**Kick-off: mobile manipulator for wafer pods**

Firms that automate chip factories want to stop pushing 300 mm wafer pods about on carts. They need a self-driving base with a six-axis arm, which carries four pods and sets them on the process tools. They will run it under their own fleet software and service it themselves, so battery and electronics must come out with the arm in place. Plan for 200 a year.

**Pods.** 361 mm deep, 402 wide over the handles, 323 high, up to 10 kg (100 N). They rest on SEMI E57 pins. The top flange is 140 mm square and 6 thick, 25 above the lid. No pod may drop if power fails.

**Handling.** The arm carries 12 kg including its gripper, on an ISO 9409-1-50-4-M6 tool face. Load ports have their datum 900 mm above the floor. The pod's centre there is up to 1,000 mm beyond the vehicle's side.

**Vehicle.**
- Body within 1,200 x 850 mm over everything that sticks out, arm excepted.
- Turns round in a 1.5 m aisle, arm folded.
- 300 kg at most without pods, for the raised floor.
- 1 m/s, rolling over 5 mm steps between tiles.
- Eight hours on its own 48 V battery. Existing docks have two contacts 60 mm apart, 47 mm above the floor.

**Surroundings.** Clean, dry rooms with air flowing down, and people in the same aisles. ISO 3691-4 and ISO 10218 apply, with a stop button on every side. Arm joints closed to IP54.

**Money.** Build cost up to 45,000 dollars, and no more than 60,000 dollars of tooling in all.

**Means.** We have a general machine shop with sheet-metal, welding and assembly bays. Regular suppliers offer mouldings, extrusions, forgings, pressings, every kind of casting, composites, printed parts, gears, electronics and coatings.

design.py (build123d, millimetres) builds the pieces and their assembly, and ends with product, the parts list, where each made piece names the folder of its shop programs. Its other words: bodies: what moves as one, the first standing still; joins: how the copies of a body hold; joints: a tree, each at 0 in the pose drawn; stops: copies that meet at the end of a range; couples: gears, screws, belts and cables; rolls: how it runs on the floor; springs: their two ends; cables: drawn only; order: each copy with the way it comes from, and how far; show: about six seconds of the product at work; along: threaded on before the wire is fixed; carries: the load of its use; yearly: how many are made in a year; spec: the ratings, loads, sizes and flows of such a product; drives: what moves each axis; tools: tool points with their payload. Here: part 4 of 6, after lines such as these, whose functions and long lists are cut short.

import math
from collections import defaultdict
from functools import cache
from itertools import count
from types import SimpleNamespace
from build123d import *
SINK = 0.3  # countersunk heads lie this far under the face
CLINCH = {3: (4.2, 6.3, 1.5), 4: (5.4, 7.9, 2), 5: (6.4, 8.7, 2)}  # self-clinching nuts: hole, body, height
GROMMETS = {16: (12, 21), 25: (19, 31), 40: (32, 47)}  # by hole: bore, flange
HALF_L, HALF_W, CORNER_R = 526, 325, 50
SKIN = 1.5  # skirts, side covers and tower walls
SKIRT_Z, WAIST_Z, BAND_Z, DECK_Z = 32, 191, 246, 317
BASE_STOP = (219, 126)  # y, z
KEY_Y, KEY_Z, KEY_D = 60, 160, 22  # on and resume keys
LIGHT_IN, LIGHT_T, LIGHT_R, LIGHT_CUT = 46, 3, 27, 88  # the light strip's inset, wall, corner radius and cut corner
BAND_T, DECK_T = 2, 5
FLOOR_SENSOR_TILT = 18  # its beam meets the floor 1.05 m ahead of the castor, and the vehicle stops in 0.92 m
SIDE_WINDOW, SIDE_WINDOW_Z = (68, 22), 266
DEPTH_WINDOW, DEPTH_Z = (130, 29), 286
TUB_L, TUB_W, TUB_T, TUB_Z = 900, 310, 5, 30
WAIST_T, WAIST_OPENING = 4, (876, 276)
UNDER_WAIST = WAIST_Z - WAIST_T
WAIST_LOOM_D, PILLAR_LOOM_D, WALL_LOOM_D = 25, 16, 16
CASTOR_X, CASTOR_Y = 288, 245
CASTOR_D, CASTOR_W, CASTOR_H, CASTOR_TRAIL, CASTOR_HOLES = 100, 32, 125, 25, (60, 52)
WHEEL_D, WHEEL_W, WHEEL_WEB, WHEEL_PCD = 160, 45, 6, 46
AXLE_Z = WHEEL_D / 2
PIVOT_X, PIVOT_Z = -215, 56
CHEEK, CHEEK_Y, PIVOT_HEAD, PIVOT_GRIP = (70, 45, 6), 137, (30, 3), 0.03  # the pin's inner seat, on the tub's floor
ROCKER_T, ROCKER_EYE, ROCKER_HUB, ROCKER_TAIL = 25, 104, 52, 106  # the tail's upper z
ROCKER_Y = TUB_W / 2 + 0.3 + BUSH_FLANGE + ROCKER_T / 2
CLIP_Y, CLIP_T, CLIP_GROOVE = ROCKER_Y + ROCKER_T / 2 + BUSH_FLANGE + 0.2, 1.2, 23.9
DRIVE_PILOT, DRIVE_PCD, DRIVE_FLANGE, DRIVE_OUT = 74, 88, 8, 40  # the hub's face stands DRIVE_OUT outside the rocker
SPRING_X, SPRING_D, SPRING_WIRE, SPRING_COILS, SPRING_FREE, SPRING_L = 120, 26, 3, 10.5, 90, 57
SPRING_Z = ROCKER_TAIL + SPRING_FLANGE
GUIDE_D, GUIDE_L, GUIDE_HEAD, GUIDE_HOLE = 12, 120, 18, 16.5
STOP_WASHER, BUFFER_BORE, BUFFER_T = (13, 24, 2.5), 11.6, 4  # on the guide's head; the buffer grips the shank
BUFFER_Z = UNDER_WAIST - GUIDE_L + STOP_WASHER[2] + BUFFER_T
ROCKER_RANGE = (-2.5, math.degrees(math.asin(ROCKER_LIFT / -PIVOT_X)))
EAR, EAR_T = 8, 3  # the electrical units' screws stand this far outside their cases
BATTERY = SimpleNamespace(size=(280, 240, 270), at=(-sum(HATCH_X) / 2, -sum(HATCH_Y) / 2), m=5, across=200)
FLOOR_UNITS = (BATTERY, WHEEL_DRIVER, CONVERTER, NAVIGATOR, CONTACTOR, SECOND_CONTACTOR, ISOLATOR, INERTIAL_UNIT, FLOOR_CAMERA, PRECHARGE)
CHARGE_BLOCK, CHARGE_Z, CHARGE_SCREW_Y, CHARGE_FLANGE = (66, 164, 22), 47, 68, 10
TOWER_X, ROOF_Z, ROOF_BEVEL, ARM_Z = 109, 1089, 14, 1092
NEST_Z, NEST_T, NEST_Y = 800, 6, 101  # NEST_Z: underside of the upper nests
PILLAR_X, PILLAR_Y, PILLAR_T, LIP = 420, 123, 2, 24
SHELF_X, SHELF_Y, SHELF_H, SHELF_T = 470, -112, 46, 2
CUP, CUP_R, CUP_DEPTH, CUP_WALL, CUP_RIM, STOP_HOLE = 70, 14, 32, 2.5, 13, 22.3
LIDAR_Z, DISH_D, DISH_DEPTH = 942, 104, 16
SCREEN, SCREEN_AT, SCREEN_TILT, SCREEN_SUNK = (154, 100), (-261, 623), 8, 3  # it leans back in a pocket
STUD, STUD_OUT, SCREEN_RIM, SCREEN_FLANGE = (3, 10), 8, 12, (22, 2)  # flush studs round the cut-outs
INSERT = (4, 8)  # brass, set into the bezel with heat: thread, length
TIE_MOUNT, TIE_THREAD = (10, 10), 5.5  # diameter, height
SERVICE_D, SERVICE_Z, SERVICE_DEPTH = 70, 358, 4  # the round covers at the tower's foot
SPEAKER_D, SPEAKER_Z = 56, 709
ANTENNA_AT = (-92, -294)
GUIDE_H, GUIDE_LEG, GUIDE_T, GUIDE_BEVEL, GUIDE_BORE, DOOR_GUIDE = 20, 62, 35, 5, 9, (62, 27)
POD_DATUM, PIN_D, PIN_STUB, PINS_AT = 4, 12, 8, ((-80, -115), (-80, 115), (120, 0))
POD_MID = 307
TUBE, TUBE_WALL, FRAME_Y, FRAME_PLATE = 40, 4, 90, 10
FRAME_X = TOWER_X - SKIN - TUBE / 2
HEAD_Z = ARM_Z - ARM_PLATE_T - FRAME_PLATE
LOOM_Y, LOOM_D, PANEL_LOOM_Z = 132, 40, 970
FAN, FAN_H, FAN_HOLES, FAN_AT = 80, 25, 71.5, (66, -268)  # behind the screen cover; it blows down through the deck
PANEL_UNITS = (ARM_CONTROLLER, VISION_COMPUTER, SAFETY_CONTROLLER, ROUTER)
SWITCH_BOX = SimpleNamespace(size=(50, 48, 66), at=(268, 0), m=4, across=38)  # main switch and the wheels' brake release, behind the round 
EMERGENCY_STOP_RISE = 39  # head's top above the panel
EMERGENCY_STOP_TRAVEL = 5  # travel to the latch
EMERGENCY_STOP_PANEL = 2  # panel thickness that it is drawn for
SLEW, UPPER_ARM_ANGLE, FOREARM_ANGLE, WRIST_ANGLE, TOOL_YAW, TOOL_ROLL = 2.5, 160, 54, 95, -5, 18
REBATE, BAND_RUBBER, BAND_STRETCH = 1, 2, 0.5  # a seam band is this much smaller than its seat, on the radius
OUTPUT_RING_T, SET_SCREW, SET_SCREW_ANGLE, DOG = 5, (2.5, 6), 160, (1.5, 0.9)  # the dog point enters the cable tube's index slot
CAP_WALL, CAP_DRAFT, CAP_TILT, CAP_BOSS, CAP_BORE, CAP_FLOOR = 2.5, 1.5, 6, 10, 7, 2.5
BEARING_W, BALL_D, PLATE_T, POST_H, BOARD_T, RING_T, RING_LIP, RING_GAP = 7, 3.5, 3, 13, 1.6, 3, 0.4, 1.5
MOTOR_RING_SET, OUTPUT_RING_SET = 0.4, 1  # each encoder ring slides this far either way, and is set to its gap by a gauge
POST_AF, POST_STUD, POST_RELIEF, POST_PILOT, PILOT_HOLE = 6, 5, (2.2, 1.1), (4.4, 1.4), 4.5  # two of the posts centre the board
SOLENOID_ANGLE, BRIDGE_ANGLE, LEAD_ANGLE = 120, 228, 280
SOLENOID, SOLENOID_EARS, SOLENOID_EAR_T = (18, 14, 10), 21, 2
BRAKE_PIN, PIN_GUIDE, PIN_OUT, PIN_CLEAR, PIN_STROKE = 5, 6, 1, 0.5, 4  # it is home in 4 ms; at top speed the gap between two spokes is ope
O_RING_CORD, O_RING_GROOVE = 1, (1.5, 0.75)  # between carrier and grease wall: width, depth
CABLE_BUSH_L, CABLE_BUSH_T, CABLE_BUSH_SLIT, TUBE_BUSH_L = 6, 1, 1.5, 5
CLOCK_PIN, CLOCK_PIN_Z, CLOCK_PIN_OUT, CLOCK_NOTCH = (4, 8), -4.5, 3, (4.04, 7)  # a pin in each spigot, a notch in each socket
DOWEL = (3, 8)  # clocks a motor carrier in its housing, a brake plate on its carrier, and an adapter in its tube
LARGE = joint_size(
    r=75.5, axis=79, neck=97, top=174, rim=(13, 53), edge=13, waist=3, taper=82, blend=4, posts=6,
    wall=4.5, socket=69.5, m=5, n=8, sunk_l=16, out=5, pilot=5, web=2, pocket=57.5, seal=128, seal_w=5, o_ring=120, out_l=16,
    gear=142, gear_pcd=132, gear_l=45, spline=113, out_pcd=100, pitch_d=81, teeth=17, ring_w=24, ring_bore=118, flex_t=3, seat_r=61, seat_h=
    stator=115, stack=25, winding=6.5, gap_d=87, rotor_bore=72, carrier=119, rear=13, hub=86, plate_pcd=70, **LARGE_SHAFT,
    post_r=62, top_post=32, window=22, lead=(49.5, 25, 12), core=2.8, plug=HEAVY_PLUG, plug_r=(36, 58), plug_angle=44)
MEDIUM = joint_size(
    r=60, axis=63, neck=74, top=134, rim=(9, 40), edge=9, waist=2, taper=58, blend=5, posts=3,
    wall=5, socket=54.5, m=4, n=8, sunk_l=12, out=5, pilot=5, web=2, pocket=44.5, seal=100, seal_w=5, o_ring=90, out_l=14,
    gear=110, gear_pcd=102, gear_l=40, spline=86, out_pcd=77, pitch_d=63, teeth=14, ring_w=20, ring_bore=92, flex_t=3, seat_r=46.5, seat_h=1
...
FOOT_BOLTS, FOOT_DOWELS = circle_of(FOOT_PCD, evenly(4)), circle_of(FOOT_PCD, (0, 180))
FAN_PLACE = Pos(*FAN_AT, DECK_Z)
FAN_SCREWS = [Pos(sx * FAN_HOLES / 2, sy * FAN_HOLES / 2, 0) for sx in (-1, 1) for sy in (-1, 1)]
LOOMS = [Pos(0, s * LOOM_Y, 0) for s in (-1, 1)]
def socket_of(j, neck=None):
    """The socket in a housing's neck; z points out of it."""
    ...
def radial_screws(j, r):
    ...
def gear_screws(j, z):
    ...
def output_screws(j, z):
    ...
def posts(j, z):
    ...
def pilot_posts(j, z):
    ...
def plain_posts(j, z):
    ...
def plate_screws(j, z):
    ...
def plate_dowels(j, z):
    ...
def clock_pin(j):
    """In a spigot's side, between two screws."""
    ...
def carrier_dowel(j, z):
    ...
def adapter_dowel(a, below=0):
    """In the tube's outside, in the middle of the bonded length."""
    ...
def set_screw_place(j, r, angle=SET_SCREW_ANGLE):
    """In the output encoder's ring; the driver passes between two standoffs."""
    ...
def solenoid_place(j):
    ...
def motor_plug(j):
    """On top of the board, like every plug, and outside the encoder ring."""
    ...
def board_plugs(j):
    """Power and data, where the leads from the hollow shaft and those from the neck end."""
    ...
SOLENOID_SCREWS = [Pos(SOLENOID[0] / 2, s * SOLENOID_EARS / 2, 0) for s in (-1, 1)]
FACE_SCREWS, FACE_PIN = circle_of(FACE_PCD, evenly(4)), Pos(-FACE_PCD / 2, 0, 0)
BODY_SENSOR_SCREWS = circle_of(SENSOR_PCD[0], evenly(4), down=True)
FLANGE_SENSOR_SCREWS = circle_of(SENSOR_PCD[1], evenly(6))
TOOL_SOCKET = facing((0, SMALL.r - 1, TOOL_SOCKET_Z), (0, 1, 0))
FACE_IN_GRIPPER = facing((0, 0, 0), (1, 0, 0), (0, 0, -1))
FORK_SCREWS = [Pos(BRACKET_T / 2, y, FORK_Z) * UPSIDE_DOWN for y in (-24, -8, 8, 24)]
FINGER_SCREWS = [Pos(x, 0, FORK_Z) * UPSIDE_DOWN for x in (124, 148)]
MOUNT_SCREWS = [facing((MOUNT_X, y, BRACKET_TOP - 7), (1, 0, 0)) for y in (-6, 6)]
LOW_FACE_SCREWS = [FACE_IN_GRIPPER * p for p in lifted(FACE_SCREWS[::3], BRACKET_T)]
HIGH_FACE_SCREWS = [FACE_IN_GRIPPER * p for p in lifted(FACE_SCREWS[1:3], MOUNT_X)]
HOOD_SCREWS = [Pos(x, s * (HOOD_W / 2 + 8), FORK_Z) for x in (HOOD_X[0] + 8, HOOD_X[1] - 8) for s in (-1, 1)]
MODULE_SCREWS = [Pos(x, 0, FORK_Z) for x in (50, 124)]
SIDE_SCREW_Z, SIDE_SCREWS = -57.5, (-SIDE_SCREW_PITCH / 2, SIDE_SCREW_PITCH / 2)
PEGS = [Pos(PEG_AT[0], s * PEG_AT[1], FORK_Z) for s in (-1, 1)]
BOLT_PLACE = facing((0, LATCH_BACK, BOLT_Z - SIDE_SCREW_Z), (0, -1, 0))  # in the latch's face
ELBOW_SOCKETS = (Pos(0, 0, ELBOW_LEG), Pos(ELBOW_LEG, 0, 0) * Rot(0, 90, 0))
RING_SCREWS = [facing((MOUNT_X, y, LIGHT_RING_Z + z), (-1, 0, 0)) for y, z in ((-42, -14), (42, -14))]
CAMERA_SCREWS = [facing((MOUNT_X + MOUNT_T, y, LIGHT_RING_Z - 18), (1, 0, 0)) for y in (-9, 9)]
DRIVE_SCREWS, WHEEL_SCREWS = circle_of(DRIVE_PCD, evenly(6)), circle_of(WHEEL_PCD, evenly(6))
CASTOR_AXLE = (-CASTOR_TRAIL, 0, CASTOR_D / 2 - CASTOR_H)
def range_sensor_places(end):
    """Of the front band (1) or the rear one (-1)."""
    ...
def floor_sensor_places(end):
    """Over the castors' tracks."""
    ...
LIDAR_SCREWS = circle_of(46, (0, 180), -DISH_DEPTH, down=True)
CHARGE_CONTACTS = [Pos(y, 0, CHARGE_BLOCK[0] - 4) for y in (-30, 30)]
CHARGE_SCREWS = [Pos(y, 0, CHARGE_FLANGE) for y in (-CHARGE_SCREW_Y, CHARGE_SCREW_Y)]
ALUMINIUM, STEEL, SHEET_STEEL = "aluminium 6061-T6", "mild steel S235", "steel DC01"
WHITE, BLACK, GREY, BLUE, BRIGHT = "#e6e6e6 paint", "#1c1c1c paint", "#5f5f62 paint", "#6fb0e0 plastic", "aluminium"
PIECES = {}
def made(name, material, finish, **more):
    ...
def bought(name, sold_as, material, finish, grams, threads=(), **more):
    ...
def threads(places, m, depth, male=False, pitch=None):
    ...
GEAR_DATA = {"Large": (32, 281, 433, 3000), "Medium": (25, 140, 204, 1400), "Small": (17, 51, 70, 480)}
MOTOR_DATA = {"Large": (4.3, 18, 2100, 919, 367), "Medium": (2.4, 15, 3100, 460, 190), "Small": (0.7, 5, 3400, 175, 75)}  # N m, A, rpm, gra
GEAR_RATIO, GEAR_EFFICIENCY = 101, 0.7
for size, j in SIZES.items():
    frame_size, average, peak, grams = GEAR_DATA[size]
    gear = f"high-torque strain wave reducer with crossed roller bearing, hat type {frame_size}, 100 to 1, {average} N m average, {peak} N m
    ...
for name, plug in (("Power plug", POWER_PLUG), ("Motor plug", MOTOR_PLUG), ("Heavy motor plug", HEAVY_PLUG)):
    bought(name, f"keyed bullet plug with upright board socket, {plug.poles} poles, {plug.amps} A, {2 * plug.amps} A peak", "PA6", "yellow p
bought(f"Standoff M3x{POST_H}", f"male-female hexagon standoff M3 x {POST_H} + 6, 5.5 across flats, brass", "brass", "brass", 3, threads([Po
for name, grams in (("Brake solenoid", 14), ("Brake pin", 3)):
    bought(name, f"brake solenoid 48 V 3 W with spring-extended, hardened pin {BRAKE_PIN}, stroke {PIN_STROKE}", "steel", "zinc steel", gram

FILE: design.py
made("Board post", "brass C360", "brass", threads=threads([Pos(0, 0, -POST_RELIEF[1])], 3, POST_STUD - POST_RELIEF[1], male=True))
made("Long wrist housing", "aluminium A356", GREY)
made("Elbow", "aluminium A356", GREY)
made("Base seam band", "rubber EPDM", "#6fb0e0 rubber", folder="large_seam_band")
for name in ("Foot", "Upper arm tube", "Forearm tube", "Tool body", "Tool flange", *(f"{a} adapter" for a in ADAPTERS), "Gripper bracket", "Fork plate", "Finger", "Arm plate", "Rocker"):
    made(name, ALUMINIUM, BRIGHT)
made("Gripper hood", "aluminium 5052-H32", BRIGHT)
made("Camera mount", "aluminium 5052-H32", BRIGHT)
made("Flange guide", "acetal (POM)", "black plastic")
bought("Force sensor", "six-axis force and torque sensor 81 x 12, 500 N, 48 V, RS-485, with tool supply 24 V 1 A", "aluminium", BRIGHT, 130, threads(BODY_SENSOR_SCREWS, 5, 8) + threads(lifted(FLANGE_SENSOR_SCREWS, SENSOR_L), 3, 9))
bought("Tool socket", "M8 panel socket, 8 pins, keyed, 24 V 1.5 A", "brass", "nickel", 8, threads([Pos(0, 0, 1)], 8, 8, male=True, pitch=1))
bought("Ring light", f"LED ring light {LIGHT_RING[0]}, 24 V 6 W", "aluminium", "black", 190, threads(lifted(RING_SCREWS, -MOUNT_T), 3, 7))
bought("Camera", "smart camera 29 x 29 x 42 with lens, gives a marker's place by RS-485, 24 V 3 W", "aluminium", "black", 110, threads(lifted(CAMERA_SCREWS, -MOUNT_T), 3, 7))
bought("Seat sensor", "photoelectric sensor 27 x 12 x 13, 24 V 20 mA", "ABS", "black plastic", 6)
for name, finish, grams in (("Pod latch", "black paint", 50), ("Pod latch bolt", "stainless steel", 6)):
    bought(name, f"right-angle solenoid bolt 24 V 3 W, spring-extended, with position switch, bolt {BOLT_D}, stroke {BOLT_STROKE}, 300 N across", "steel", finish, grams)
bought("Gripper module", "sensor, latch and light controller, RS-485, 24 V 1 W", "ABS", "black plastic", 70)
for name in ("Tub", "Seam plate", "Bulkhead", "Castor bracket", "Waist plate", "Deck post", "Skirt tab", "Light tab", "Rocker stop", "Pivot cheek", "Foot plate", "Tower post", "Head plate", "Equipment panel"):
    made(name, STEEL, WHITE)
for name in ("Deck", "Front band", "Rear band", "Soffit"):
    made(name, STEEL, BLACK)
for name in ("Short skirt", "Long skirt", "Key panel", "Seam strip", "Tower wall", "Screen cover", "Speaker cover", "Pillar", "Shelf"):
    made(name, SHEET_STEEL, WHITE)
made("Pivot pin", "steel C45", "steel")
made("Rocker spring", "spring steel", "blackened steel")
for name in ("Lower spring seat", "Upper spring seat"):
    made(name, "free-cutting steel 11SMnPb30", "blackened steel")
made("Light diffuser", "acrylic", "#bfe3fa plastic")
made("Nest", ALUMINIUM, BRIGHT)
made("Pod pin", "stainless steel 303", "stainless steel")
for name in ("Corner guide", "Door guide"):
    made(name, "acetal (POM)", "white plastic")
for name in ("Button cup", "Scanner dish"):
    made(name, "ABS", "white plastic")
made("Screen bezel", "PA12", "white plastic")
bought("Rocker bush", "flanged bronze bush 25 x 32 x 12, self-lubricating", "sintered bronze", "bronze", 35)
bought("Circlip", "external circlip DIN 471 25 x 1.2", "spring steel", "blackened steel", 2, flexible=True)
bought("Spring guide", "shoulder screw ISO 7379 12 x 120, M10", "alloy steel", "blackened steel", 130, threads([Pos(0, 0, -GUIDE_L)], 10, 16, male=True))
bought("Droop buffer", f"polyurethane buffer washer {BUFFER_BORE} x {STOP_WASHER[1]} x {BUFFER_T}, 90 Shore A", "polyurethane rubber", "#e2641e rubber", 1.6)
WHEEL_DRIVE = "servo wheel drive 48 V 400 W 3000 rpm with encoder, spring brake with hand release, and planetary gearbox 20 to 1"
bought("Wheel drive", WHEEL_DRIVE, "steel", "black paint", 3300)
bought("Wheel hub", WHEEL_DRIVE, "alloy steel", "bright steel", 480, threads(lifted(WHEEL_SCREWS, DRIVE_OUT), 6, 7.8))
bought("Drive wheel", "drive wheel 160 x 45, conductive polyurethane on steel, 400 kg", "polyurethane on steel", "#e2641e rubber", 1900)
CASTOR = f"swivel castor for guided vehicles, {CASTOR_D} x {CASTOR_W} polyurethane, 200 kg"
bought("Castor plate", CASTOR, "zinc steel", "zinc steel", 190)
bought("Castor fork", CASTOR, "zinc steel", "zinc steel", 280)
bought("Castor wheel", CASTOR, "polyurethane", "#e2641e rubber", 330)
for name, length in (("Short", 710), ("Long", 794), ("End", 188)):
    bought(f"{name} bumper", f"self-adhesive safety edge 20 x 16, two-wire, {length} long", "rubber EPDM", "black rubber", length // 4)
bought("LED strip", "side-emitting LED strip, 24 V 12 W, self-adhesive", "silicone", "#9fd4ff plastic", 130)
bought("Battery", "LiFePO4 battery 48 V 70 Ah with protection board, thermistors, two recessed handles and a socket, 100 A", "steel", "#30343a paint", 32000)
bought("Battery plug", "keyed, finger-safe battery plug 120 A with two signal contacts", "PC", "#2a56b0 plastic", 110)
for name, finish, grams in (("Main switch", "yellow plastic", 210), ("Main switch knob", "red plastic", 14)):
    bought(name, "enclosed battery switch 48 V 150 A, lockable", "PA6", finish, grams)
for name, finish, grams in (("Brake release", "zinc steel", 380), ("Brake release knob", "black plastic", 14)):
    bought(name, "hand release for two spring brakes: quarter-turn cam with detent, two Bowden cables and a position switch 24 V", "steel", finish, grams)
bought("Service cover", f"recessed blanking grommet for a {SERVICE_D} mm hole, {SKIN} mm panel", "rubber", "#e6e6e6 rubber", 9, flexible=True)
bought("Wheel driver", "two-channel servo driver 48 V, 2 x 30 A peak, with 24 V logic input, brake outputs, safe stop 1 and 2 and safe torque off", "aluminium", "black", 1300)
bought("Converter", "DC converter 48 V to 24 V 15 A", "aluminium", BRIGHT, 900)
bought("Navigation computer", "fanless navigation computer 24 V 40 W", "aluminium", "#30343a paint", 1500)
bought("Contactor", "DC contactor 48 V 100 A, coil 24 V 4 W, with mirror contact", "PA6", "black plastic", 400)
bought("Isolator", "power distributor 48 V with latching main relay, two charging inputs through ideal diodes, and three fuses: drives 40 A, converter 10 A, charging 50 A", "PA6", "red plastic", 640)
bought("Precharge unit", "precharge relay 48 V with 47 ohm 50 W resistor, coil 24 V 1 W", "aluminium", BRIGHT, 120)
bought("Inertial unit", "inertial measuring unit 24 V 1 W", "aluminium", "black", 80)
bought("Floor camera", "floor code camera with light, 24 V 5 W", "aluminium", "black", 190)
bought("Arm controller", "arm controller, DC 48 V, power limit 615 W, with 15 A electronic fuse, 24 V logic input, safe stop 1 and 2, safe torque off and brake chopper", "steel", "zinc steel", 4300)
bought("Vision computer", "fanless vision computer 24 V 45 W", "aluminium", "#30343a paint", 1900)
bought("Safety controller", "safety controller 24 V 8 W, two channels, with delayed outputs and fused distribution", "PC", "yellow plastic", 900)
bought("Router", "dual-band wireless router and switch, 24 V 8 W", "aluminium", "#30343a paint", 320)
bought("Charging block", "charging contact block 48 V 40 A", "acetal (POM)", "black plastic", 300)
for pole in ("Plus", "Minus"):
    bought(f"{pole} contact", "charging contact block 48 V 40 A", "copper", "copper", 21)
bought("Charging socket", "keyed, finger-safe panel socket for a hand charger, 48 V 40 A", "PA6", "#2a56b0 plastic", 130)
bought("Safety scanner", "safety laser scanner 275 degrees, 30 m, 24 V 4 W", "aluminium", "black", 700, threads(SCANNER_SCREWS, 3, 8))
bought("Range sensor", "time-of-flight range sensor, 24 V 0.5 W", "PC", "black plastic", 12)
bought("Floor sensor", f"laser floor-hole sensor, beam {FLOOR_SENSOR_TILT} degrees down, range 2 m, 24 V 1 W", "PC", "black plastic", 14)
bought("Side sensor", "optical distance sensor for docking beside a load port, 24 V 1 W", "PC", "#38383c plastic", 50)
bought("Depth camera", "depth camera 130 x 29, 24 V 4 W", "aluminium", "#38383c plastic", 150, threads(DEPTH_SCREWS, 4, 9))
bought("Touch screen", "7 inch touch screen, 24 V 6 W", "glass", "#2a56b0 plastic", 520)
bought("Loudspeaker", "panel loudspeaker 56, 8 ohm 5 W", "ABS", "black plastic", 70)
bought("Tower scanner", "laser scanner 68, 360 degrees, 24 V 3 W", "PC", "black plastic", 170, threads(LIDAR_SCREWS, 3, 8))
bought("Tower scanner hood", "laser scanner 68, 360 degrees, 24 V 3 W", "PC", "white plastic", 30)
STOP_BUTTON = "emergency stop button 22 mm, 40 mm head, twist release, 2 NC"
bought("Emergency stop body", STOP_BUTTON, "pa6", "black plastic", 14, [{"male": True, "d": 22, "pitch": 1.5, "from": [0, 0, -13], "to": [0, 0, -0.5]}])
bought("Emergency stop head", STOP_BUTTON, "pa6", "red plastic", 14)
bought("Emergency stop nut", STOP_BUTTON, "pa6", "grey plastic", 4, [{"male": False, "d": 22, "pitch": 1.5, "from": [0, 0, -8.122], "to": [0, 0, -2.024]}])
bought("Emergency stop contacts", STOP_BUTTON, "pa6", "grey plastic", 28)
bought("Key", "piezo key 22 mm, 24 V 0.2 A", "aluminium", "white plastic", 16, threads([Pos()], KEY_D, 12, male=True, pitch=1))
bought("Key nut", "piezo key 22 mm, 24 V 0.2 A", "brass", "nickel", 4, threads([Pos(0, 0, 3)], KEY_D, 3, pitch=1))
bought("Antenna", "dual-band antenna 24 x 74 on a folding foot, 2.4 and 5 GHz, 50 ohm", "aluminium", BRIGHT, 80, threads([Pos()], 10, 9, male=True, pitch=1))
bought("Antenna nut", "dual-band antenna 24 x 74 on a folding foot, 2.4 and 5 GHz, 50 ohm", "brass", "nickel", 2, threads([Pos(0, 0, 3)], 10, 3, pitch=1))
bought("Tag reader", "RFID reader for pod tags, 134 kHz, for two heads, RS-485, 24 V 3 W", "ABS", "white plastic", 220, threads(READER_SCREWS, 4, 10))
bought("Bay sensor", "self-adhesive photoelectric sensor 30 x 56, 24 V 20 mA", "ABS", "white plastic", 22)
for name, sold_as in (("Presence sensor", "capacitive sensor M12 x 1, 24 V 10 mA"), ("Tag head", "RFID antenna M12 x 1, 134 kHz, range 25")):
    bought(name, sold_as, "brass", "nickel", 18, threads([Pos(0, 0, POD_DATUM)], 12, 30, male=True))
bought("Sensor nut", "sensor lock nut M12 x 1, 17 across flats", "brass", "nickel", 3, threads([Pos(0, 0, 3)], 12, 3))
bought("Tie mount", "screw-on cable tie mount 10 x 10 with M3 brass insert", "PA6", "white plastic", 1.2, threads([UPSIDE_DOWN], 3, TIE_THREAD))
bought("Fan", "fan 80 x 25 with filter, 24 V 2 W", "PBT", "black plastic", 90)
bought("Pod", "front-opening pod for 300 mm wafers, empty", "PC", "#232323 plastic", 4200, prop=True)
for hole, panel in ((PILLAR_LOOM_D, DECK_T), (WAIST_LOOM_D, WAIST_T), (LOOM_D, DECK_T), (WALL_LOOM_D, SKIN), (WALL_LOOM_D, SKIN + SHELF_T)):
    bought(f"Grommet {hole}x{panel}", f"push-in rubber grommet for a {hole} mm hole, bore {GROMMETS[hole][0]}, {panel} mm panel", "rubber", "black rubber", round(hole * (panel + 6) / 80, 1), flexible=True)
for m in CLINCH:
    PIECES[f"Clinch nut M{m}"] = {"bought": f"CLINCH M{m}"}
bought("Set screw", f"socket set screw with dog point ISO 4028 M{SET_SCREW[0]} x {SET_SCREW[1]}", "alloy steel", "blackened steel", 0.2, threads([Pos()], SET_SCREW[0], SET_SCREW[1] - DOG[1], male=True))
PIECES["Clocking pin"] = {"bought": f"ISO2338 {CLOCK_PIN[0]}x{CLOCK_PIN[1]}"}
PIECES["Dowel"] = {"bought": f"ISO2338 {DOWEL[0]}x{DOWEL[1]}"}
PIECES["Stop washer"] = {"bought": f"ISO7089 M{GUIDE_D}"}
PIECES["Lock nut"] = {"bought": "ISO10511 M10"}
PIECES["Stud"] = {"bought": f"STUD M{STUD[0]}x{STUD[1]}"}
PIECES["Stud nut"] = {"bought": f"ISO10511 M{STUD[0]}"}
PIECES["Foot dowel"] = {"bought": "ISO2338 8x20"}
PIECES["Insert"] = {"bought": f"INSERT M{INSERT[0]}x{INSERT[1]}"}
PIECES["Fork peg"] = {"bought": f"ISO2338 {PEG[0]}x{PEG[1]}"}
PIECES["Tool dowel"] = {"bought": "ISO2338 6x10"}

# ---------------------------------------------------------------- where they go, and in which order
PLACES, BODIES, JOINS, JOINTS, DRIVES, COUPLES, STOPS, SPRINGS, WHEELS = defaultdict(list), defaultdict(list, base=[]), [], [], [], [], [], [], []
# the screws of the arm, gripper and running gear go in with threadlocker, which is no join here
SCREW_STANDARDS = {"cap": "ISO4762", "button": "ISO7380", "sunk": "ISO10642"}
WORLD, UP, DOWN = Pos(), (0, 0, 1), (0, 0, -1)


def point(frame, at=(0, 0, 0)):
    return [round(v, 4) for v in (frame * Pos(*at)).position]


def way(frame, along=UP):
    return [round(v, 7) for v in (frame * Pos(*along)).position - frame.position]


def copy_of(piece, place, body="base"):
    PLACES[piece].append(place)
    BODIES[body].append(name := f"{piece}-{len(PLACES[piece])}")
    return name


def put(names, frame=WORLD, side=UP, travel=None, **more):
    """A step of the order: these come from that side of the frame."""
    return {"put": [names] if isinstance(names, str) else list(names), **({"from": way(frame, side), "travel": travel} if travel else {}), **more}


def group(name, steps, frame, side, travel):
    """Built aside, then put in as one."""
    return [{"group": name, "steps": steps}, put(f"@{name}", frame, side, travel)]


def join(a, b, how):
    JOINS.append([a, b, how])


def screws(kind, m, length, frame, places, body="base", lift=0, then=None):
    """Screws on these faces, and a step for each direction that they come from; then is their further way out."""
    piece = f"{kind.capitalize()} screw M{m}x{length}"
    PIECES[piece] = {"bought": f"{SCREW_STANDARDS[kind]} M{m}x{length}"}
    steps = {}
    for place in lifted(places, lift - SINK * (kind == "sunk")):
        way_in = put([], path=[way(frame * place, (0, 0, length + 3)), then]) if then else put([], frame * place, UP, length + 3)
        step = steps.setdefault(tuple(round(v, 3) + 0 for v in way(frame * place)), way_in)
        step["put"].append(copy_of(piece, frame * place, body))
    return list(steps.values())


def pressed_in(piece, places, host, body="base"):
    steps = {}
    for place in places:
        join(name := copy_of(piece, place, body), host, "press")
        steps.setdefault(tuple(round(v, 3) + 0 for v in way(place)), put([], place, UP, 18))["put"].append(name)
    return list(steps.values())


def clinched(m, places, host):
    return pressed_in(f"Clinch nut M{m}", places, host)


def grommets(hole, panel, places, then=None):
    names = [copy_of(f"Grommet {hole}x{panel}", place) for place in places]
    return put(names, path=[way(places[0], (0, 0, 18)), then]) if then else put(names, places[0], UP, 18)


def hinge(name, on, moves, frame, **more):
    JOINTS.append({"name": name, "type": "hinge", "on": on, "moves": moves, "at": point(frame), "axis": way(frame), **more})


def slide(name, on, frame, stroke, **more):
    JOINTS.append({"name": name, "type": "slide", "on": on, "moves": name, "at": point(frame), "axis": way(frame), "range": [0, stroke], **more})


def coupling(j, socket, body, band=None):
    """The radial screws that hold a spigot in this socket, and the band that is stretched over them."""
    size = next(name for name, other in SIZES.items() if other is j)
    return [*screws("sunk", j.m, j.sunk_l, socket, radial_screws(j, j.r - REBATE), body), put(copy_of(band or f"{size} seam band", socket, body), in_place="opened")]


def clocked(j, socket, spigot, body):
    return pressed_in("Clocking pin", lifted([socket * clock_pin(j)], CLOCK_PIN_OUT - CLOCK_PIN[1]), spigot, body)


def arm_joint(name, size, frame, output, body, output_body, housing=None):
    """One joint, built on the bench. frame is its housing's place and output its flange's. Gives its steps, and those that close it."""
    j, shared, rotor = SIZES[size], "Small" if size == "Small" else "Large", f"{name} rotor"
    own = lambda piece, place=frame, on=body: copy_of(f"{size} {piece}", place, on)
    common = lambda piece, z, on, place=frame: copy_of(f"{shared} {piece}", place * Pos(0, 0, z), on)
    from_cap = lambda names: put(names, frame, UP, j.top - j.plate_z)
    shell, carrier, stator = copy_of(housing or f"{size} housing", frame, body), own("motor carrier"), own("stator")
    # the rear bearing is fixed; the front one slides in the flange, pressed by its wave washer
    rear = [common("bearing outer", j.bearing_z, body), common("bearing inner", j.bearing_z, rotor)]
    front = [common("bearing outer", j.out - BEARING_W, output_body), common("bearing inner", j.out - BEARING_W, rotor)]
    flexspline, cam = own("flexspline"), own("wave generator", on=rotor)
    gear = [own("output bearing outer"), flexspline, own("circular spline", output, output_body), own("output bearing inner", output, output_body), cam]
    shaft, magnets, seal = own("rotor shaft", on=rotor), own("rotor", on=rotor), own("lip seal")
    wall, shaft_seal, tube_bush = own("grease wall"), common("shaft seal", j.shaft_seal_z, body), common("tube bush", j.shaft_end - TUBE_BUSH_L, rotor)
    flange, tube = own("output flange", output, output_body), own("cable tube", frame * Rot(0, 0, SET_SCREW_ANGLE), output_body)
    bushes = [common("cable bush", j.tube_z[1], output_body), common("cable bush", j.spigot, output_body, frame * UPSIDE_DOWN)]
    clutch, star = own("clutch ring", frame * Pos(0, 0, j.star_z), rotor), common("brake star", j.star_z, rotor, frame * Rot(0, 0, SOLENOID_ANGLE))
    motor_ring = common("motor encoder ring", j.shaft_end + MOTOR_RING_SET, rotor)
    set_screw = frame * set_screw_place(j, (j.tube - 1) / 2 + SET_SCREW[1] - DOG[1])  # its ring comes off to change the board, and goes back on the same zero
    solenoid, gasket, board = frame * solenoid_place(j), own("cap gasket"), own("driver board", frame * Pos(0, 0, j.board_z))
    brake = [copy_of("Brake solenoid", solenoid, body), copy_of("Brake pin", solenoid, f"{name} brake")]
    plugs = [copy_of("Power plug", frame * power, body) for power, _ in board_plugs(j)] + [copy_of("Heavy motor plug" if j is LARGE else "Motor plug", frame * motor_plug(j), body)]
    dowels = carrier_dowel(j, j.carrier_z + DOWEL[1]) + plate_dowels(j, j.post_z - DOWEL[1])
    for a, b in ((stator, carrier), (magnets, shaft), (tube, flange), (bushes[0], tube), (bushes[1], flange), (motor_ring, shaft), (gasket, shell)):
        join(a, b, "glue")
    for a, b in ((rear[0], carrier), (rear[1], shaft), (front[1], shaft), (cam, shaft), (seal, shell), (shaft_seal, wall), (tube_bush, shaft), (clutch, shaft), (star, clutch)):
        join(a, b, "press")
    for plug in plugs:
        join(plug, board, "solder")
    steps = [
        put(shell),
        *group(f"{name} stator", [put(carrier), put(stator, frame, DOWN, j.plate_z), *pressed_in("Dowel", [frame * p for p in dowels], carrier, body),
                                  put(own("O-ring", frame * Pos(0, 0, j.carrier_z + O_RING_GROOVE[1] / 2)), frame, DOWN, 10)], frame, DOWN, j.plate_z + 10),
        *group(f"{name} gear", [put(shaft), put([tube_bush, magnets], frame, UP, j.board_z), *group(wall, [put(wall), put(shaft_seal, frame, UP, 10)], frame, DOWN, j.seat_z + 5),
                                put(gear, frame, DOWN, j.seat_z + 5), put(front, frame, DOWN, 10)], frame, DOWN, j.board_z + 5),
        *screws("cap", j.m, j.gear_l, frame, gear_screws(j, j.ring_z), body),
        from_cap(rear),  # pressed by both rings at once, with the shaft's front end on the anvil
        put(seal, frame, DOWN, 15),
        from_cap(own("brake plate", frame * Pos(0, 0, j.plate_z))),
        *screws("button", 3, 8, frame, plate_screws(j, j.post_z), body),
        *group(f"{name} output", [put(flange), *clocked(j, output, flange, output_body), put(common("wave washer", j.wave_z, output_body), frame, UP, 20), put(tube, frame, UP, 30)], frame, DOWN, j.tube_z[1] + 10),
        *screws("cap", j.m, j.out_l, output, output_screws(j, -j.web), output_body),
        from_cap(common("star spacer", j.plate_z, rotor)), from_cap(clutch), from_cap(star), from_cap(common("star circlip", j.clip_z + 0.05, rotor)),
        from_cap(brake),
        *screws("button", 3, 5, solenoid, SOLENOID_SCREWS, body, SOLENOID_EAR_T),
        from_cap([copy_of("Board post", frame * p, body) for p in pilot_posts(j, j.post_z)]),
        from_cap([copy_of(f"Standoff M3x{POST_H}", frame * p, body) for p in plain_posts(j, j.post_z)]),
        from_cap(motor_ring),
        *group(board, [put(board), put(plugs, frame, UP, 10)], frame, UP, j.top - j.plate_z),
        from_cap([copy_of(f"Standoff M3x{j.top_post}", frame * p, body) for p in posts(j, j.board_top)]),
        from_cap(common("output encoder ring", j.encoder_z, output_body)), put(copy_of("Set screw", set_screw, output_body), set_screw, UP, 14),
        put(bushes[0], frame, UP, 10), put(bushes[1], frame, DOWN, 10)]
    closing = [put(gasket, frame, UP, j.rim[1] + 10), put(own("cap"), frame, UP, j.rim[1] + 10), *screws("cap", 3, 8, frame, posts(j, j.boss_z + CAP_FLOOR), body, then=way(frame, (0, 0, 60)))]
    hinge(rotor, body, rotor, frame)
    housing_turns = name in ("base", "shoulder")
    COUPLES.append({"follows": rotor, "drive": name, "ratio": -GEAR_RATIO if housing_turns else GEAR_RATIO, "between": [cam, flexspline if housing_turns else gear[2]], "unit": True})
    slide(f"{name} brake", body, solenoid * facing((0, 0, SOLENOID[2] / 2), (-1, 0, 0)), PIN_STROKE, holds_by=brake)
    rated = min(GEAR_DATA[size][1], int(MOTOR_DATA[size][0] * GEAR_RATIO * GEAR_EFFICIENCY))
    DRIVES.append({"joint": name, "by": [stator, magnets], "rated": rated, "peak": GEAR_DATA[size][2], "speed": 120 if j is LARGE else 180, "brake": True})
    return steps, closing


def arm_tube(piece, first, second, start, end, body):
    """A tube with an adapter bonded into each end, and clocked by a dowel in a slot; start and end are the two sockets that they enter."""
    tube = copy_of(piece, start * Pos(0, 0, ADAPTERS[first].flare), body)
    steps = [put(tube)]
    for name, socket in ((first, start), (second, end)):
        a, adapter = ADAPTERS[name], copy_of(f"{name} adapter", socket, body)
        join(adapter, tube, "glue")
        steps += [put(adapter, socket, DOWN, TUBE_LAP + 5), *pressed_in("Dowel", [socket * adapter_dowel(a, DOWEL[1])], adapter, body), *clocked(a.joint, socket, adapter, body)]
    return group(piece, steps, start, UP, 20) + coupling(ADAPTERS[first].joint, start, body)

# the arm's frames, from the foot outward
FOOT_SOCKET = Pos(0, 0, ARM_Z + FOOT_H)
J1 = FOOT_SOCKET * Rot(0, 0, SLEW - 90)
J1_SOCKET = J1 * socket_of(LARGE)
J2 = J1_SOCKET * Rot(0, 0, UPPER_ARM_ANGLE + 90)
J2_SOCKET = J2 * socket_of(LARGE)
J3_SOCKET = J2_SOCKET * Pos(0, 0, UPPER_SPAN) * UPSIDE_DOWN
J3 = J3_SOCKET * socket_of(MEDIUM).inverse()
J3_OUTPUT = J3 * Rot(0, 0, FOREARM_ANGLE - UPPER_ARM_ANGLE + 180)
ELBOW = J3_OUTPUT * ELBOW_SOCKETS[0].inverse()
ELBOW_SOCKET = ELBOW * ELBOW_SOCKETS[1]
J4_SOCKET = ELBOW_SOCKET * Pos(0, 0, FORE_SPAN) * Rot(0, 180, 0)
J4 = J4_SOCKET * socket_of(SMALL).inverse()
J5_SOCKET = J4 * Rot(0, 0, FOREARM_ANGLE - 180 - WRIST_ANGLE)
J5 = J5_SOCKET * socket_of(SMALL, LONG_NECK).inverse()
J6_SOCKET = J5 * Rot(0, 0, 90 + TOOL_YAW)
J6 = J6_SOCKET * socket_of(SMALL).inverse()
TOOL_BODY_SOCKET = J6 * Rot(0, 0, TOOL_ROLL - 90)
TOOL = TOOL_BODY_SOCKET * UPSIDE_DOWN
GRIPPER = TOOL * Pos(0, 0, TOOL_L) * FACE_IN_GRIPPER.inverse()


def arm():
    foot = Pos(0, 0, ARM_Z)
    steps = [put([copy_of("Foot dowel", foot * p * Pos(0, 0, -12)) for p in FOOT_DOWELS], foot, UP, 15), put(copy_of("Foot", foot), foot, UP, 15),
             *screws("cap", 8, 30, foot, lifted(FOOT_BOLTS, FOOT_SEAT))]
    for dowel in ("Foot dowel-1", "Foot dowel-2"):
        join(dowel, "Arm plate-1", "press")
    closing = []

    def next_joint(name, size, frame, output, body, output_body, socket, side, housing=None):
        built, cap = arm_joint(name, size, frame, output, body, output_body, housing)
        closing.extend(cap)
        return group(name, built, socket, side, 20)

    steps += next_joint("base", "Large", J1, FOOT_SOCKET, "shoulder", "base", FOOT_SOCKET, UP) + coupling(LARGE, FOOT_SOCKET, "base", "Base seam band")
    steps += next_joint("shoulder", "Large", J2, J1_SOCKET, "upper arm", "shoulder", J1_SOCKET, UP) + coupling(LARGE, J1_SOCKET, "shoulder")
    steps += arm_tube("Upper arm tube", "Shoulder", "Elbow", J2_SOCKET, J3_SOCKET, "upper arm")
    steps += next_joint("elbow", "Medium", J3, J3_OUTPUT, "upper arm", "forearm", J3_SOCKET, DOWN) + coupling(MEDIUM, J3_SOCKET, "upper arm")
    steps += [put(copy_of("Elbow", ELBOW, "forearm"), J3_OUTPUT, DOWN, 20), *coupling(MEDIUM, J3_OUTPUT, "forearm")]
    steps += arm_tube("Forearm tube", "Forearm", "Wrist", ELBOW_SOCKET, J4_SOCKET, "forearm")
    steps += next_joint("wrist 1", "Small", J4, J5_SOCKET, "forearm", "first wrist", J4_SOCKET, DOWN) + coupling(SMALL, J4_SOCKET, "forearm")
    steps += next_joint("wrist 2", "Small", J5, J6_SOCKET, "first wrist", "second wrist", J5_SOCKET, DOWN, "Long wrist housing") + coupling(SMALL, J5_SOCKET, "first wrist")
    steps += next_joint("wrist 3", "Small", J6, TOOL_BODY_SOCKET, "second wrist", "tool", J6_SOCKET, DOWN) + coupling(SMALL, J6_SOCKET, "second wrist")
    tool = [put(copy_of("Tool body", TOOL, "tool")), put(copy_of("Tool socket", TOOL * TOOL_SOCKET, "tool"), TOOL * TOOL_SOCKET, UP, 12),
            put(copy_of("Force sensor", TOOL * Pos(0, 0, TOOL_BODY_L), "tool"), TOOL, UP, 10),
            *screws("cap", 5, 12, TOOL * Pos(0, 0, TOOL_BODY_L - TOOL_WALL), BODY_SENSOR_SCREWS, "tool"),
            put(copy_of("Tool flange", TOOL, "tool"), TOOL, UP, 15), *screws("sunk", 3, 14, TOOL, lifted(FLANGE_SENSOR_SCREWS, TOOL_L - TOOL_STEP), "tool")]
    steps += group("tool end", tool, TOOL, UP, 20) + coupling(SMALL, TOOL_BODY_SOCKET, "tool")
    turned_by = lambda angle, reach=360: [-reach - angle, reach - angle]
    hinge("base", "base", "shoulder", J1, range=turned_by(SLEW))
    hinge("shoulder", "shoulder", "upper arm", J2, range=turned_by(UPPER_ARM_ANGLE - 180))
    hinge("elbow", "upper arm", "forearm", J3, range=turned_by(FOREARM_ANGLE - UPPER_ARM_ANGLE, 160))
    hinge("wrist 1", "forearm", "first wrist", J4, range=turned_by(FOREARM_ANGLE - WRIST_ANGLE))
    hinge("wrist 2", "first wrist", "second wrist", J5, range=turned_by(TOOL_YAW))
    hinge("wrist 3", "second wrist", "tool", J6, range=turned_by(TOOL_ROLL))
    return steps + closing


LATCHES = {-1: "right latch", 1: "left latch"}


def gripper():
    g, part = GRIPPER, lambda piece, place=WORLD: copy_of(piece, GRIPPER * place, "tool")
    fix = lambda kind, m, length, places, lift=0: screws(kind, m, length, g, places, "tool", lift)
    dowel = part("Tool dowel", FACE_IN_GRIPPER * FACE_PIN * Pos(0, 0, -FACE_DOWEL))
    join(dowel, "Tool flange-1", "press")
    steps = [put(dowel, TOOL, UP, 12), put(part("Gripper bracket"), TOOL, UP, 12), *fix("cap", 6, 18, LOW_FACE_SCREWS, -7), *fix("sunk", 6, 16, HIGH_FACE_SCREWS),
             *group("fork plate", [put(part("Fork plate")), *pressed_in("Fork peg", [g * p for p in lifted(PEGS, -FORK_T)], "Fork plate-1", "tool")], g, DOWN, 10),
             *fix("sunk", 5, 16, FORK_SCREWS, FORK_T)]
    for side in (-1, 1):
        finger = Pos(0, side * FINGER_Y, 0)
        outer = lambda x, z: finger * Pos(x, side * FINGER_W / 2, z) * Rot(0, 0, 90 - 90 * side)
        across = lambda place, xs, y, z: [place * facing((x, y, z), (0, 1, 0)) for x in xs]
        steps += [put(part("Finger", finger), g, UP, 12), *fix("sunk", 5, 16, [finger * p for p in FINGER_SCREWS], FORK_T)]
        for x in PAD_X:
            pad = outer(x, PAD_Z)
            steps += [put(part("Flange guide", pad), g, (0, side, 0), 12), *fix("button", 3, 30, across(pad, (-6, 6), PAD[1], SIDE_SCREW_Z - PAD_Z))]
        sensor, latch, name = outer(SEAT_SENSOR_X, SIDE_SCREW_Z), outer(LATCH_X, SIDE_SCREW_Z), LATCHES[side]
        unit = [part("Pod latch", latch), copy_of("Pod latch bolt", g * latch, name)]
        slide(name, "tool", g * latch * BOLT_PLACE, BOLT_STROKE, holds_by=unit)
        for names, place in ((part("Seat sensor", sensor), sensor), (unit, latch)):
            steps += [put(names, g, (0, side, 0), 12), *fix("button", 3, 20, across(place, SIDE_SCREWS, SEAT_SENSOR[1], 0))]
    steps += [put(part("Gripper module"), g, UP, 12), *fix("button", 3, 8, MODULE_SCREWS, EAR_T), put(part("Gripper hood"), g, UP, 40), *fix("button", 3, 6, HOOD_SCREWS, SKIN)]
    steps += [put(part("Camera mount"), TOOL, UP, 10), *fix("button", 3, 8, MOUNT_SCREWS, MOUNT_T), put(part("Camera"), g, UP, 50), *fix("button", 3, 8, CAMERA_SCREWS),
              put(part("Ring light"), TOOL, UP, 20), *fix("button", 3, 8, RING_SCREWS)]
    return steps


def studded(panel, places, t):
    """Flush studs in a panel's face, for a flange t thick behind it. Gives their step, and that of their nuts."""
    studs = [copy_of("Stud", p) for p in behind(places, 0)]
    for stud in studs:
        join(stud, panel, "press")
    return put(studs, places[0], UP, STUD[1] + 3), put([copy_of("Stud nut", p) for p in behind(places, SKIN + t)], places[0], DOWN, STUD[1])


def stop_button(place, panel):
    """A stop button in its cup, nutted behind the panel at this place."""
    seat = place * Pos(0, 0, -CUP_DEPTH)
    cup, body, name = copy_of("Button cup", place), copy_of("Emergency stop body", seat), f"stop {len(PLACES['Button cup'])}"
    head, nut = copy_of("Emergency stop head", seat, name), copy_of("Emergency stop nut", seat * Pos(0, 0, EMERGENCY_STOP_PANEL - CUP_WALL))
    slide(name, "base", seat * Pos(0, 0, EMERGENCY_STOP_RISE) * UPSIDE_DOWN, EMERGENCY_STOP_TRAVEL)
    steps = [put(cup), put([body, head], place, UP, CUP_DEPTH + 15), put(nut, place, DOWN, 15), put(copy_of("Emergency stop contacts", seat), place, DOWN, 10)]
    pins, nuts = studded(panel, [place * p for p in CUP_STUDS], CUP_WALL)
    return [pins, *group(cup, steps, place, DOWN, 50), nuts]


def bonded(piece, place, panel, side=DOWN, travel=12):
    join(name := copy_of(piece, place), panel, "glue")
    return put(name, place, side, travel)


def behind_band(piece, place, band):
    join(name := copy_of(piece, place), band, "glue")
    return put(name, path=[way(place, (0, 0, -200)), [0, 0, -70]])


def mounted_unit(piece, unit, place, length, travel=30):
    return [put(copy_of(piece, place), place, UP, travel), *screws("cap", unit.m, length, place, ear_holes(unit))]


def tie_mounts(frame, places, t):
    return [put([copy_of("Tie mount", frame * p) for p in behind(places, t)], frame * places[0], DOWN, 10), *screws("button", 3, 6, frame, places)]


def on_pivot(side, y):
    return facing((PIVOT_X, side * y, PIVOT_Z), (0, side, 0), (-side, 0, 0))


def chassis():
    tub = copy_of("Tub", WORLD)
    steps, weld = [put(tub)], lambda name, to: join(name, to, "weld") or name  # MIG fillets
    for end in (1, -1):
        steps.append(put(weld(copy_of("Bulkhead", facing((end * TUB_L / 2, 0, 0), (end, 0, 0), (0, end, 0))), tub), WORLD, (end, 0, 0), 20))
    brackets = []
    for side in (-1, 1):
        pair = [weld(copy_of("Castor bracket", Pos(x, side * CASTOR_Y, CASTOR_H) * Rot(0, 0, 90 - 90 * side)), tub) for x in (-CASTOR_X, CASTOR_X)]
        steps.append(put(pair + [weld(copy_of("Rocker stop", facing((0, 0, 0), (side, 0, 0), (0, side, 0))), tub)], WORLD, (0, side, 0), 20))
        steps.append(put(weld(copy_of("Pivot cheek", on_pivot(side, CHEEK_Y)), tub), WORLD, UP, 20))
        brackets += pair
    waist = weld(copy_of("Waist plate", WORLD), tub)
    for bracket in brackets:
        weld(bracket, waist)
    steps += [put(waist, WORLD, UP, 20),
              put([weld(copy_of("Skirt tab", turn * p), waist) for turn in HALF_TURN for p in lifted(SKIRT_TABS, -SKIN)], WORLD, DOWN, 20),
              put([weld(copy_of("Light tab", turn * p), waist) for turn in HALF_TURN for p in lifted(LIGHT_SCREWS, -LIGHT_T)], WORLD, UP, 20),
              put([weld(copy_of("Deck post", p), waist) for p in lifted(DECK_POSTS, WAIST_Z)], WORLD, UP, 20)]
    return steps


def running_gear():
    steps, (droop, lift) = [], (math.trunc(20 * angle) / 20 for angle in ROCKER_RANGE)
    for side, name in ((-1, "right"), (1, "left")):
        body, wheel_body, out = f"{name} rocker", f"{name} wheel", (0, side, 0)
        steps.append(put(pin := copy_of("Pivot pin", on_pivot(side, 0)), WORLD, (0, -side, 0), 60))
        for seat in ("Tub-1", f"Pivot cheek-{1 + (side > 0)}"):
            join(pin, seat, "press")
        rocker = copy_of("Rocker", facing((0, side * ROCKER_Y, AXLE_Z), (0, -1, 0), (1, 0, 0)), body)
        pivot = lambda s: facing((PIVOT_X, side * (ROCKER_Y + s * ROCKER_T / 2), PIVOT_Z), (0, side * s, 0))
        bushes = [copy_of("Rocker bush", pivot(s), body) for s in (-1, 1)]
        for bush in bushes:
            join(bush, rocker, "press")
        axle = facing((0, side * (ROCKER_Y + ROCKER_T / 2), AXLE_Z), out, (-side, 0, 0))
        drive = [copy_of("Wheel drive", axle, body), copy_of("Wheel hub", axle, wheel_body)]
        wheel = copy_of("Drive wheel", axle, wheel_body)
        on_guide = lambda z: Pos(SPRING_X, side * ROCKER_Y, z)
        seat, head = on_guide(SPRING_Z), on_guide(UNDER_WAIST - GUIDE_L)
        spring, upper_seat = copy_of("Rocker spring", seat), copy_of("Upper spring seat", on_guide(SPRING_Z + SPRING_L) * UPSIDE_DOWN)
        guide, buffer = copy_of("Spring guide", head * UPSIDE_DOWN), copy_of("Droop buffer", on_guide(BUFFER_Z))
        join(buffer, guide, "press")
        # the rocker goes on hanging down, with its spring slack; the guide's nut then draws it up
        steps += group(body, [put(rocker), put(bushes[0], pivot(-1), UP, 20), put(bushes[1], pivot(1), UP, 20), *pressed_in("Lower spring seat", [seat], rocker, body),
                              put(drive, axle, UP, 180), *screws("cap", 6, 25, axle, lifted(DRIVE_SCREWS, DRIVE_FLANGE), body), put(wheel, axle, UP, 50),
                              *screws("cap", 6, 12, axle, lifted(WHEEL_SCREWS, DRIVE_OUT + WHEEL_WEB), wheel_body), put(spring, WORLD, UP, 12), put(upper_seat, WORLD, UP, 12)], axle, UP, 320)
        steps += [put(copy_of("Circlip", on_pivot(side, CLIP_Y + 0.05)), WORLD, out, 12),
                  *group(guide, [put(guide), put(copy_of("Stop washer", head), WORLD, UP, GUIDE_L + 20), put(buffer, WORLD, UP, GUIDE_L + 20)], WORLD, DOWN, GUIDE_L + 20),
                  put(copy_of("Lock nut", on_guide(WAIST_Z)), WORLD, UP, 20)]
        hinge(body, "base", body, facing((PIVOT_X, side * ROCKER_Y, PIVOT_Z), (0, -1, 0)), range=[droop, lift])
        STOPS.extend([{"joint": body, "at": droop, "between": [rocker, buffer]}, {"joint": body, "at": lift, "between": [rocker, f"Rocker stop-{1 + (side > 0)}"]}])
        SPRINGS.append({"copy": spring, "from": [body, point(seat)], "to": ["base", point(seat, (0, 0, SPRING_L))]})
        hinge(wheel_body, body, wheel_body, facing(axle.position, (0, 1, 0)))
        DRIVES.append({"joint": wheel_body, "by": drive, "rated": 24, "peak": 70, "speed": 900, "brake": True})
        WHEELS.append([wheel_body, wheel])
        for x, end in ((-CASTOR_X, "rear"), (CASTOR_X, "front")):
            castor, top = f"{end} {name} castor", Pos(x, side * CASTOR_Y, CASTOR_H)
            parts = [copy_of("Castor plate", top), copy_of("Castor fork", top, castor), copy_of("Castor wheel", top, f"{castor} wheel")]
            steps += [put(parts, WORLD, DOWN, 30), *screws("cap", 6, 10, top, lifted(CASTOR_SCREWS, 3))]
            hinge(castor, "base", castor, top)
            hinge(f"{castor} wheel", castor, f"{castor} wheel", top * facing(CASTOR_AXLE, (0, 1, 0)))
            WHEELS.append([f"{castor} wheel", parts[2]])
    return steps


CHARGER, HAND_CHARGER = (turn * facing((TUB_L / 2, 0, CHARGE_Z), (1, 0, 0), (0, 1, 0)) for turn in HALF_TURN)


def base_equipment():
    steps = []
    for piece, unit in zip(("Wheel driver", "Converter", "Navigation computer", "Contactor", "Contactor", "Isolator", "Inertial unit", "Floor camera", "Precharge unit"), FLOOR_UNITS[1:]):
        steps += mounted_unit(piece, unit, on_floor(unit), 8, 280)
    steps.append(grommets(WAIST_LOOM_D, WAIST_T, [turn * p for turn in HALF_TURN for p in WAIST_LOOMS]))
    contacts = [copy_of(f"{pole} contact", CHARGER * place) for pole, place in zip(("Plus", "Minus"), CHARGE_CONTACTS)]
    steps += [put([copy_of("Charging block", CHARGER), *contacts], CHARGER, UP, 80), *screws("cap", 5, 16, CHARGER, CHARGE_SCREWS),
              put(copy_of("Charging socket", HAND_CHARGER), HAND_CHARGER, UP, 80), *screws("cap", 5, 16, HAND_CHARGER, CHARGE_SCREWS)]
    for turn in HALF_TURN:
        scanner = turn * SCANNER_PLACE
        steps += [put(copy_of("Safety scanner", scanner), scanner, (1, 0, 0), 120), *screws("sunk", 3, 10, scanner, lifted(SCANNER_SCREWS, WAIST_T))]
    for turn in HALF_TURN:
        steps += [bonded("LED strip", turn, "Waist plate-1", UP, 130), put(copy_of("Light diffuser", turn), WORLD, UP, 130), *screws("button", 3, 8, turn, LIGHT_SCREWS)]
    return steps


def skirts():
    steps = []
    for turn in HALF_TURN:
        steps += [put(copy_of("Seam plate", turn), turn, (0, -1, 0), 40), *screws("sunk", 4, 8, turn, SEAM_PLATE_SCREWS)]
    for turn in HALF_TURN:
        panel, halves = copy_of("Key panel", turn), [copy_of(f"{length} skirt", turn) for length in ("Short", "Long")]
        pins, nuts = studded(panel, [turn * strip * p for strip in SEAM_STRIPS for p in STRIP_STUDS], SKIN)
        fitted = [put(panel), pins]
        for half, place in zip(halves, SEAM_STRIPS):
            join(strip := copy_of("Seam strip", turn * place), half, "weld")  # spot welds
            fitted += group(half, [put(half), put(strip, turn * place, DOWN, 10)], turn * place, DOWN, 15)
        fitted += [nuts, *stop_button(turn * on_end(*BASE_STOP), halves[1])]
        fitted += [bonded(f"{piece} bumper", turn, sheet, side, 30) for piece, sheet, side in (("End", panel, (1, 0, 0)), ("Short", halves[0], (0.6, -0.8, 0)), ("Long", halves[1], (0.6, 0.8, 0)))]
        for place in (turn * on_end(y, KEY_Z) for y in (-KEY_Y, KEY_Y)):
            fitted += [put(copy_of("Key", place), place, UP, 25), put(copy_of("Key nut", place * Pos(0, 0, -SKIN - 3)), place, DOWN, 25)]
        steps += group(panel, fitted, turn, (1, 0, 0), HALF_L + 60) + screws("button", 4, 6, turn, SKIRT_SCREWS)
    return steps


def deck():
    plate, bands, soffit = copy_of("Deck", WORLD), {1: copy_of("Front band", WORLD), -1: copy_of("Rear band", WORLD)}, copy_of("Soffit", WORLD)
    steps = [put(plate), put(bands[1], WORLD, DOWN, 20), put(bands[-1], WORLD, DOWN, 20), put(soffit, WORLD, DOWN, 20)]
    for end, band in bands.items():
        join(band, plate, "weld")  # TIG seams, dressed
        join(soffit, band, "weld")
        camera = on_end(0, DEPTH_Z, end)
        steps += [behind_band("Range sensor", place, band) for place in range_sensor_places(end)]
        steps += [behind_band("Floor sensor", place, band) for place in floor_sensor_places(end)]
        steps += [put(copy_of("Depth camera", camera), camera, DOWN, 60), *screws("sunk", 4, 12, camera, lifted(DEPTH_SCREWS, DECK_T))]
    steps += [behind_band("Side sensor", on_side(0, SIDE_WINDOW_Z, side), bands[1]) for side in (-1, 1)]
    steps += [grommets(PILLAR_LOOM_D, DECK_T, [turn * PILLAR_LOOM for turn in HALF_TURN]), grommets(LOOM_D, DECK_T, lifted(LOOMS, DECK_Z))]
    return group("deck", steps, WORLD, UP, 80) + screws("button", 8, 20, WORLD, lifted(CORNER_POSTS, DECK_Z))


PANELS = {side: facing((0, side * (FRAME_Y + TUBE / 2), 0), (0, side, 0), UP) for side in (-1, 1)}


def tower():
    foot, head = copy_of("Foot plate", Pos(0, 0, DECK_Z)), copy_of("Head plate", Pos(0, 0, HEAD_Z))
    legs = {side: [copy_of("Tower post", turn * Pos(FRAME_X, s * FRAME_Y, 0)) for turn, s in zip(HALF_TURN, (side, -side))] for side in PANELS}
    frame = [put(foot), put(legs[-1] + legs[1], WORLD, UP, 20), put(head, WORLD, UP, 20)]
    for side, place in PANELS.items():
        frame.append(put(panel := copy_of("Equipment panel", place), place, UP, 20))
        for leg in legs[side]:
            for other in (foot, head, panel):
                join(leg, other, "weld")  # MIG fillets
    top = Pos(0, 0, ARM_Z)
    steps = [*group("tower frame", frame, WORLD, UP, 30), *screws("cap", 8, 30, WORLD, lifted(TOWER_POSTS, DECK_Z + FRAME_PLATE)),
             put(copy_of("Fan", FAN_PLACE), WORLD, UP, 30), *screws("cap", 4, 30, FAN_PLACE, lifted(FAN_SCREWS, FAN_H))]
    for piece, unit, side in zip(("Arm controller", "Vision computer", "Safety controller", "Router"), PANEL_UNITS, (-1, 1, 1, 1)):
        steps += mounted_unit(piece, unit, PANELS[side] * on_panel(unit), 8)
    for piece, place in (("Main switch", MAIN_SWITCH), ("Brake release", BRAKE_RELEASE)):
        unit = [copy_of(piece, place), copy_of(f"{piece} knob", place * SWITCH_FACE, piece.lower())]
        hinge(piece.lower(), "base", piece.lower(), place * SWITCH_FACE, range=[0, 90], holds_by=unit)
        steps.append(put(unit, WORLD, UP, 30))
    steps += screws("cap", SWITCH_BOX.m, 8, WORLD, SWITCH_SCREWS, lift=EAR_T)
    return steps + [put(copy_of("Arm plate", top), WORLD, UP, 20), *screws("cap", 8, 20, top, lifted(ARM_PLATE_SCREWS, -9))]


def battery():
    place = on_floor(BATTERY)
    return mounted_unit("Battery", BATTERY, place, 8, DECK_Z) + pressed_in("Battery plug", [place * BATTERY_SOCKET], "Battery-1")


def nest(place):
    plate = copy_of("Nest", place)
    pins = [copy_of("Pod pin", place * p) for p in NEST_PINS]
    for pin in pins:
        join(pin, plate, "press")
    guides = [copy_of("Corner guide", place * p) for p in CORNER_GUIDES] + [copy_of("Door guide", place * p) for p in DOOR_GUIDES]
    steps = [put(plate), put(pins + guides, WORLD, UP, 20), *screws("cap", 4, 16, place, lifted(GUIDE_SCREWS, GUIDE_H - GUIDE_BORE)),
             put([copy_of("Presence sensor", place * NEST_SENSOR), copy_of("Tag head", place * TAG_HEAD)], WORLD, DOWN, 20),
             put([copy_of("Sensor nut", place * p) for p in (NEST_SENSOR, TAG_HEAD)], WORLD, UP, 10)]
    return [{"group": plate, "steps": steps}, put(f"@{plate}", path=[[0, 0, 22], way(place, (430, 0, 0))])] + screws("sunk", 5, 12, place, NEST_SCREWS)

def cabinet():
    steps = []
    for turn in HALF_TURN:
        wall = copy_of("Tower wall", turn)
        pan, pillar = copy_of("Shelf", turn), copy_of("Pillar", turn)
        inside = lambda places, by: [turn * p for p in behind(places, by)]
        nuts = inside([UPPER_NEST * p for p in NEST_SCREWS], NEST_T + SHELF_T)
        shelf = [put(pan), *clinched(5, nuts[:3], pan), put(copy_of("Tag reader", turn), turn, (1, 0, 0), 10), *screws("cap", 4, 10, turn, READER_SCREWS, lift=SHELF_T),
                 *tie_mounts(turn, SHELF_MOUNTS, SHELF_T)]
        lined_wall = [put(wall), *clinched(3, inside(WALL_LIP_SCREWS, 2 * SKIN), wall), grommets(WALL_LOOM_D, SKIN, [turn * SCREEN_LOOM]), bonded("Bay sensor", turn * BAY_SENSOR, wall, UP),
                      *tie_mounts(turn, WALL_MOUNTS, SKIN)]
        lined_pillar = [put(pillar), *clinched(5, nuts[3:], pillar), *clinched(4, inside(SHELF_TIES, PILLAR_T), pillar), *clinched(3, inside(PILLAR_SCREWS, SKIN + PILLAR_T), pillar)]
        steps += [*group(wall, lined_wall, turn, (1, 0, 0), 40), *screws("button", 4, 6, turn, WALL_SCREWS), *group(pillar, lined_pillar, WORLD, UP, 20),
                  *screws("button", 5, 8, turn, PILLAR_FEET, lift=PILLAR_T), *nest(turn * LOWER_NEST),
                  *group(pan, shelf, WORLD, UP, 60), *screws("button", 4, 8, turn, SHELF_SCREWS + SHELF_TIES, lift=SHELF_T, then=[0, 0, -40]),
                  grommets(WALL_LOOM_D, SKIN + SHELF_T, [turn * p for p in lifted([SHELF_LOOM], SHELF_T)], then=[0, 0, -40]),
                  *nest(turn * UPPER_NEST)]
    for turn, piece in zip(HALF_TURN, ("Speaker cover", "Screen cover")):
        cover, dish = copy_of(piece, turn), turn * on_side(0, LIDAR_Z, 1)
        bowl, (pins, nuts) = copy_of("Scanner dish", dish), studded(cover, [dish * p for p in DISH_STUDS], CUP_WALL)
        scanner = [put(bowl), put([copy_of("Tower scanner", dish), copy_of("Tower scanner hood", dish)], dish, UP, 25), *screws("cap", 3, 8, dish, LIDAR_SCREWS, lift=CUP_WALL)]
        fitted = [put(cover), pins, *group(bowl, scanner, dish, DOWN, 220), nuts]
        for place in COVER_STOPS:
            fitted += stop_button(turn * place, cover)
        if piece == "Screen cover":
            antenna, screen = Pos(*ANTENNA_AT, ROOF_Z), on_side(*SCREEN_AT)
            pins, nuts = studded(cover, [screen * p for p in SCREEN_STUDS], CUP_WALL)
            bezel, glass = copy_of("Screen bezel", screen), screen * SCREEN_FACE
            fitted += [pins, *group(bezel, [put(bezel), *pressed_in("Insert", [glass * p for p in SCREEN_SCREWS], bezel)], screen, DOWN, 15), nuts,
                       put(copy_of("Touch screen", glass), screen, DOWN, 15),
                       *screws("button", 4, 10, glass, SCREEN_SCREWS, lift=SCREEN_FLANGE[1]),
                       put(copy_of("Antenna", antenna), WORLD, UP, 15), put(copy_of("Antenna nut", antenna * Pos(0, 0, -SKIN - 3)), WORLD, DOWN, 15)]
        else:
            fitted.append(bonded("Loudspeaker", on_side(0, SPEAKER_Z, 1), cover))
        service = turn * on_side(0, SERVICE_Z, 1)
        steps += [*group(cover, fitted, turn, (0, 1, 0), 220), *screws("button", 3, 6, turn, COVER_SCREWS), *screws("button", 3, 8, turn, COVER_TOP_SCREWS),
                  put(copy_of("Service cover", service), service, UP, 12)]
    return steps


def pods():
    steps = []
    for k, (turn, level) in enumerate((t, n) for t in HALF_TURN for n in (LOWER_NEST, UPPER_NEST)):
        if k == 1:  # the one that the arm takes
            pod = copy_of("Pod", turn * level, "pod")
            slide("pod", "base", turn * level * Pos(POD_MID, 0, NEST_T), 150, lifts_off=True, comes_out=True)
        else:
            pod = copy_of("Pod", turn * level)
            for pin in range(3):
                join(pod, f"Pod pin-{3 * k + pin + 1}", "rests")
        steps.append({"put": [pod], "path": [[0, 0, 30], way(turn, (420, 0, 0))]})
    return steps


ORDER = [*chassis(), *running_gear(), *base_equipment(), *skirts(), *deck(), *tower(), *battery(), *cabinet(), *arm(), *gripper(), *pods()]
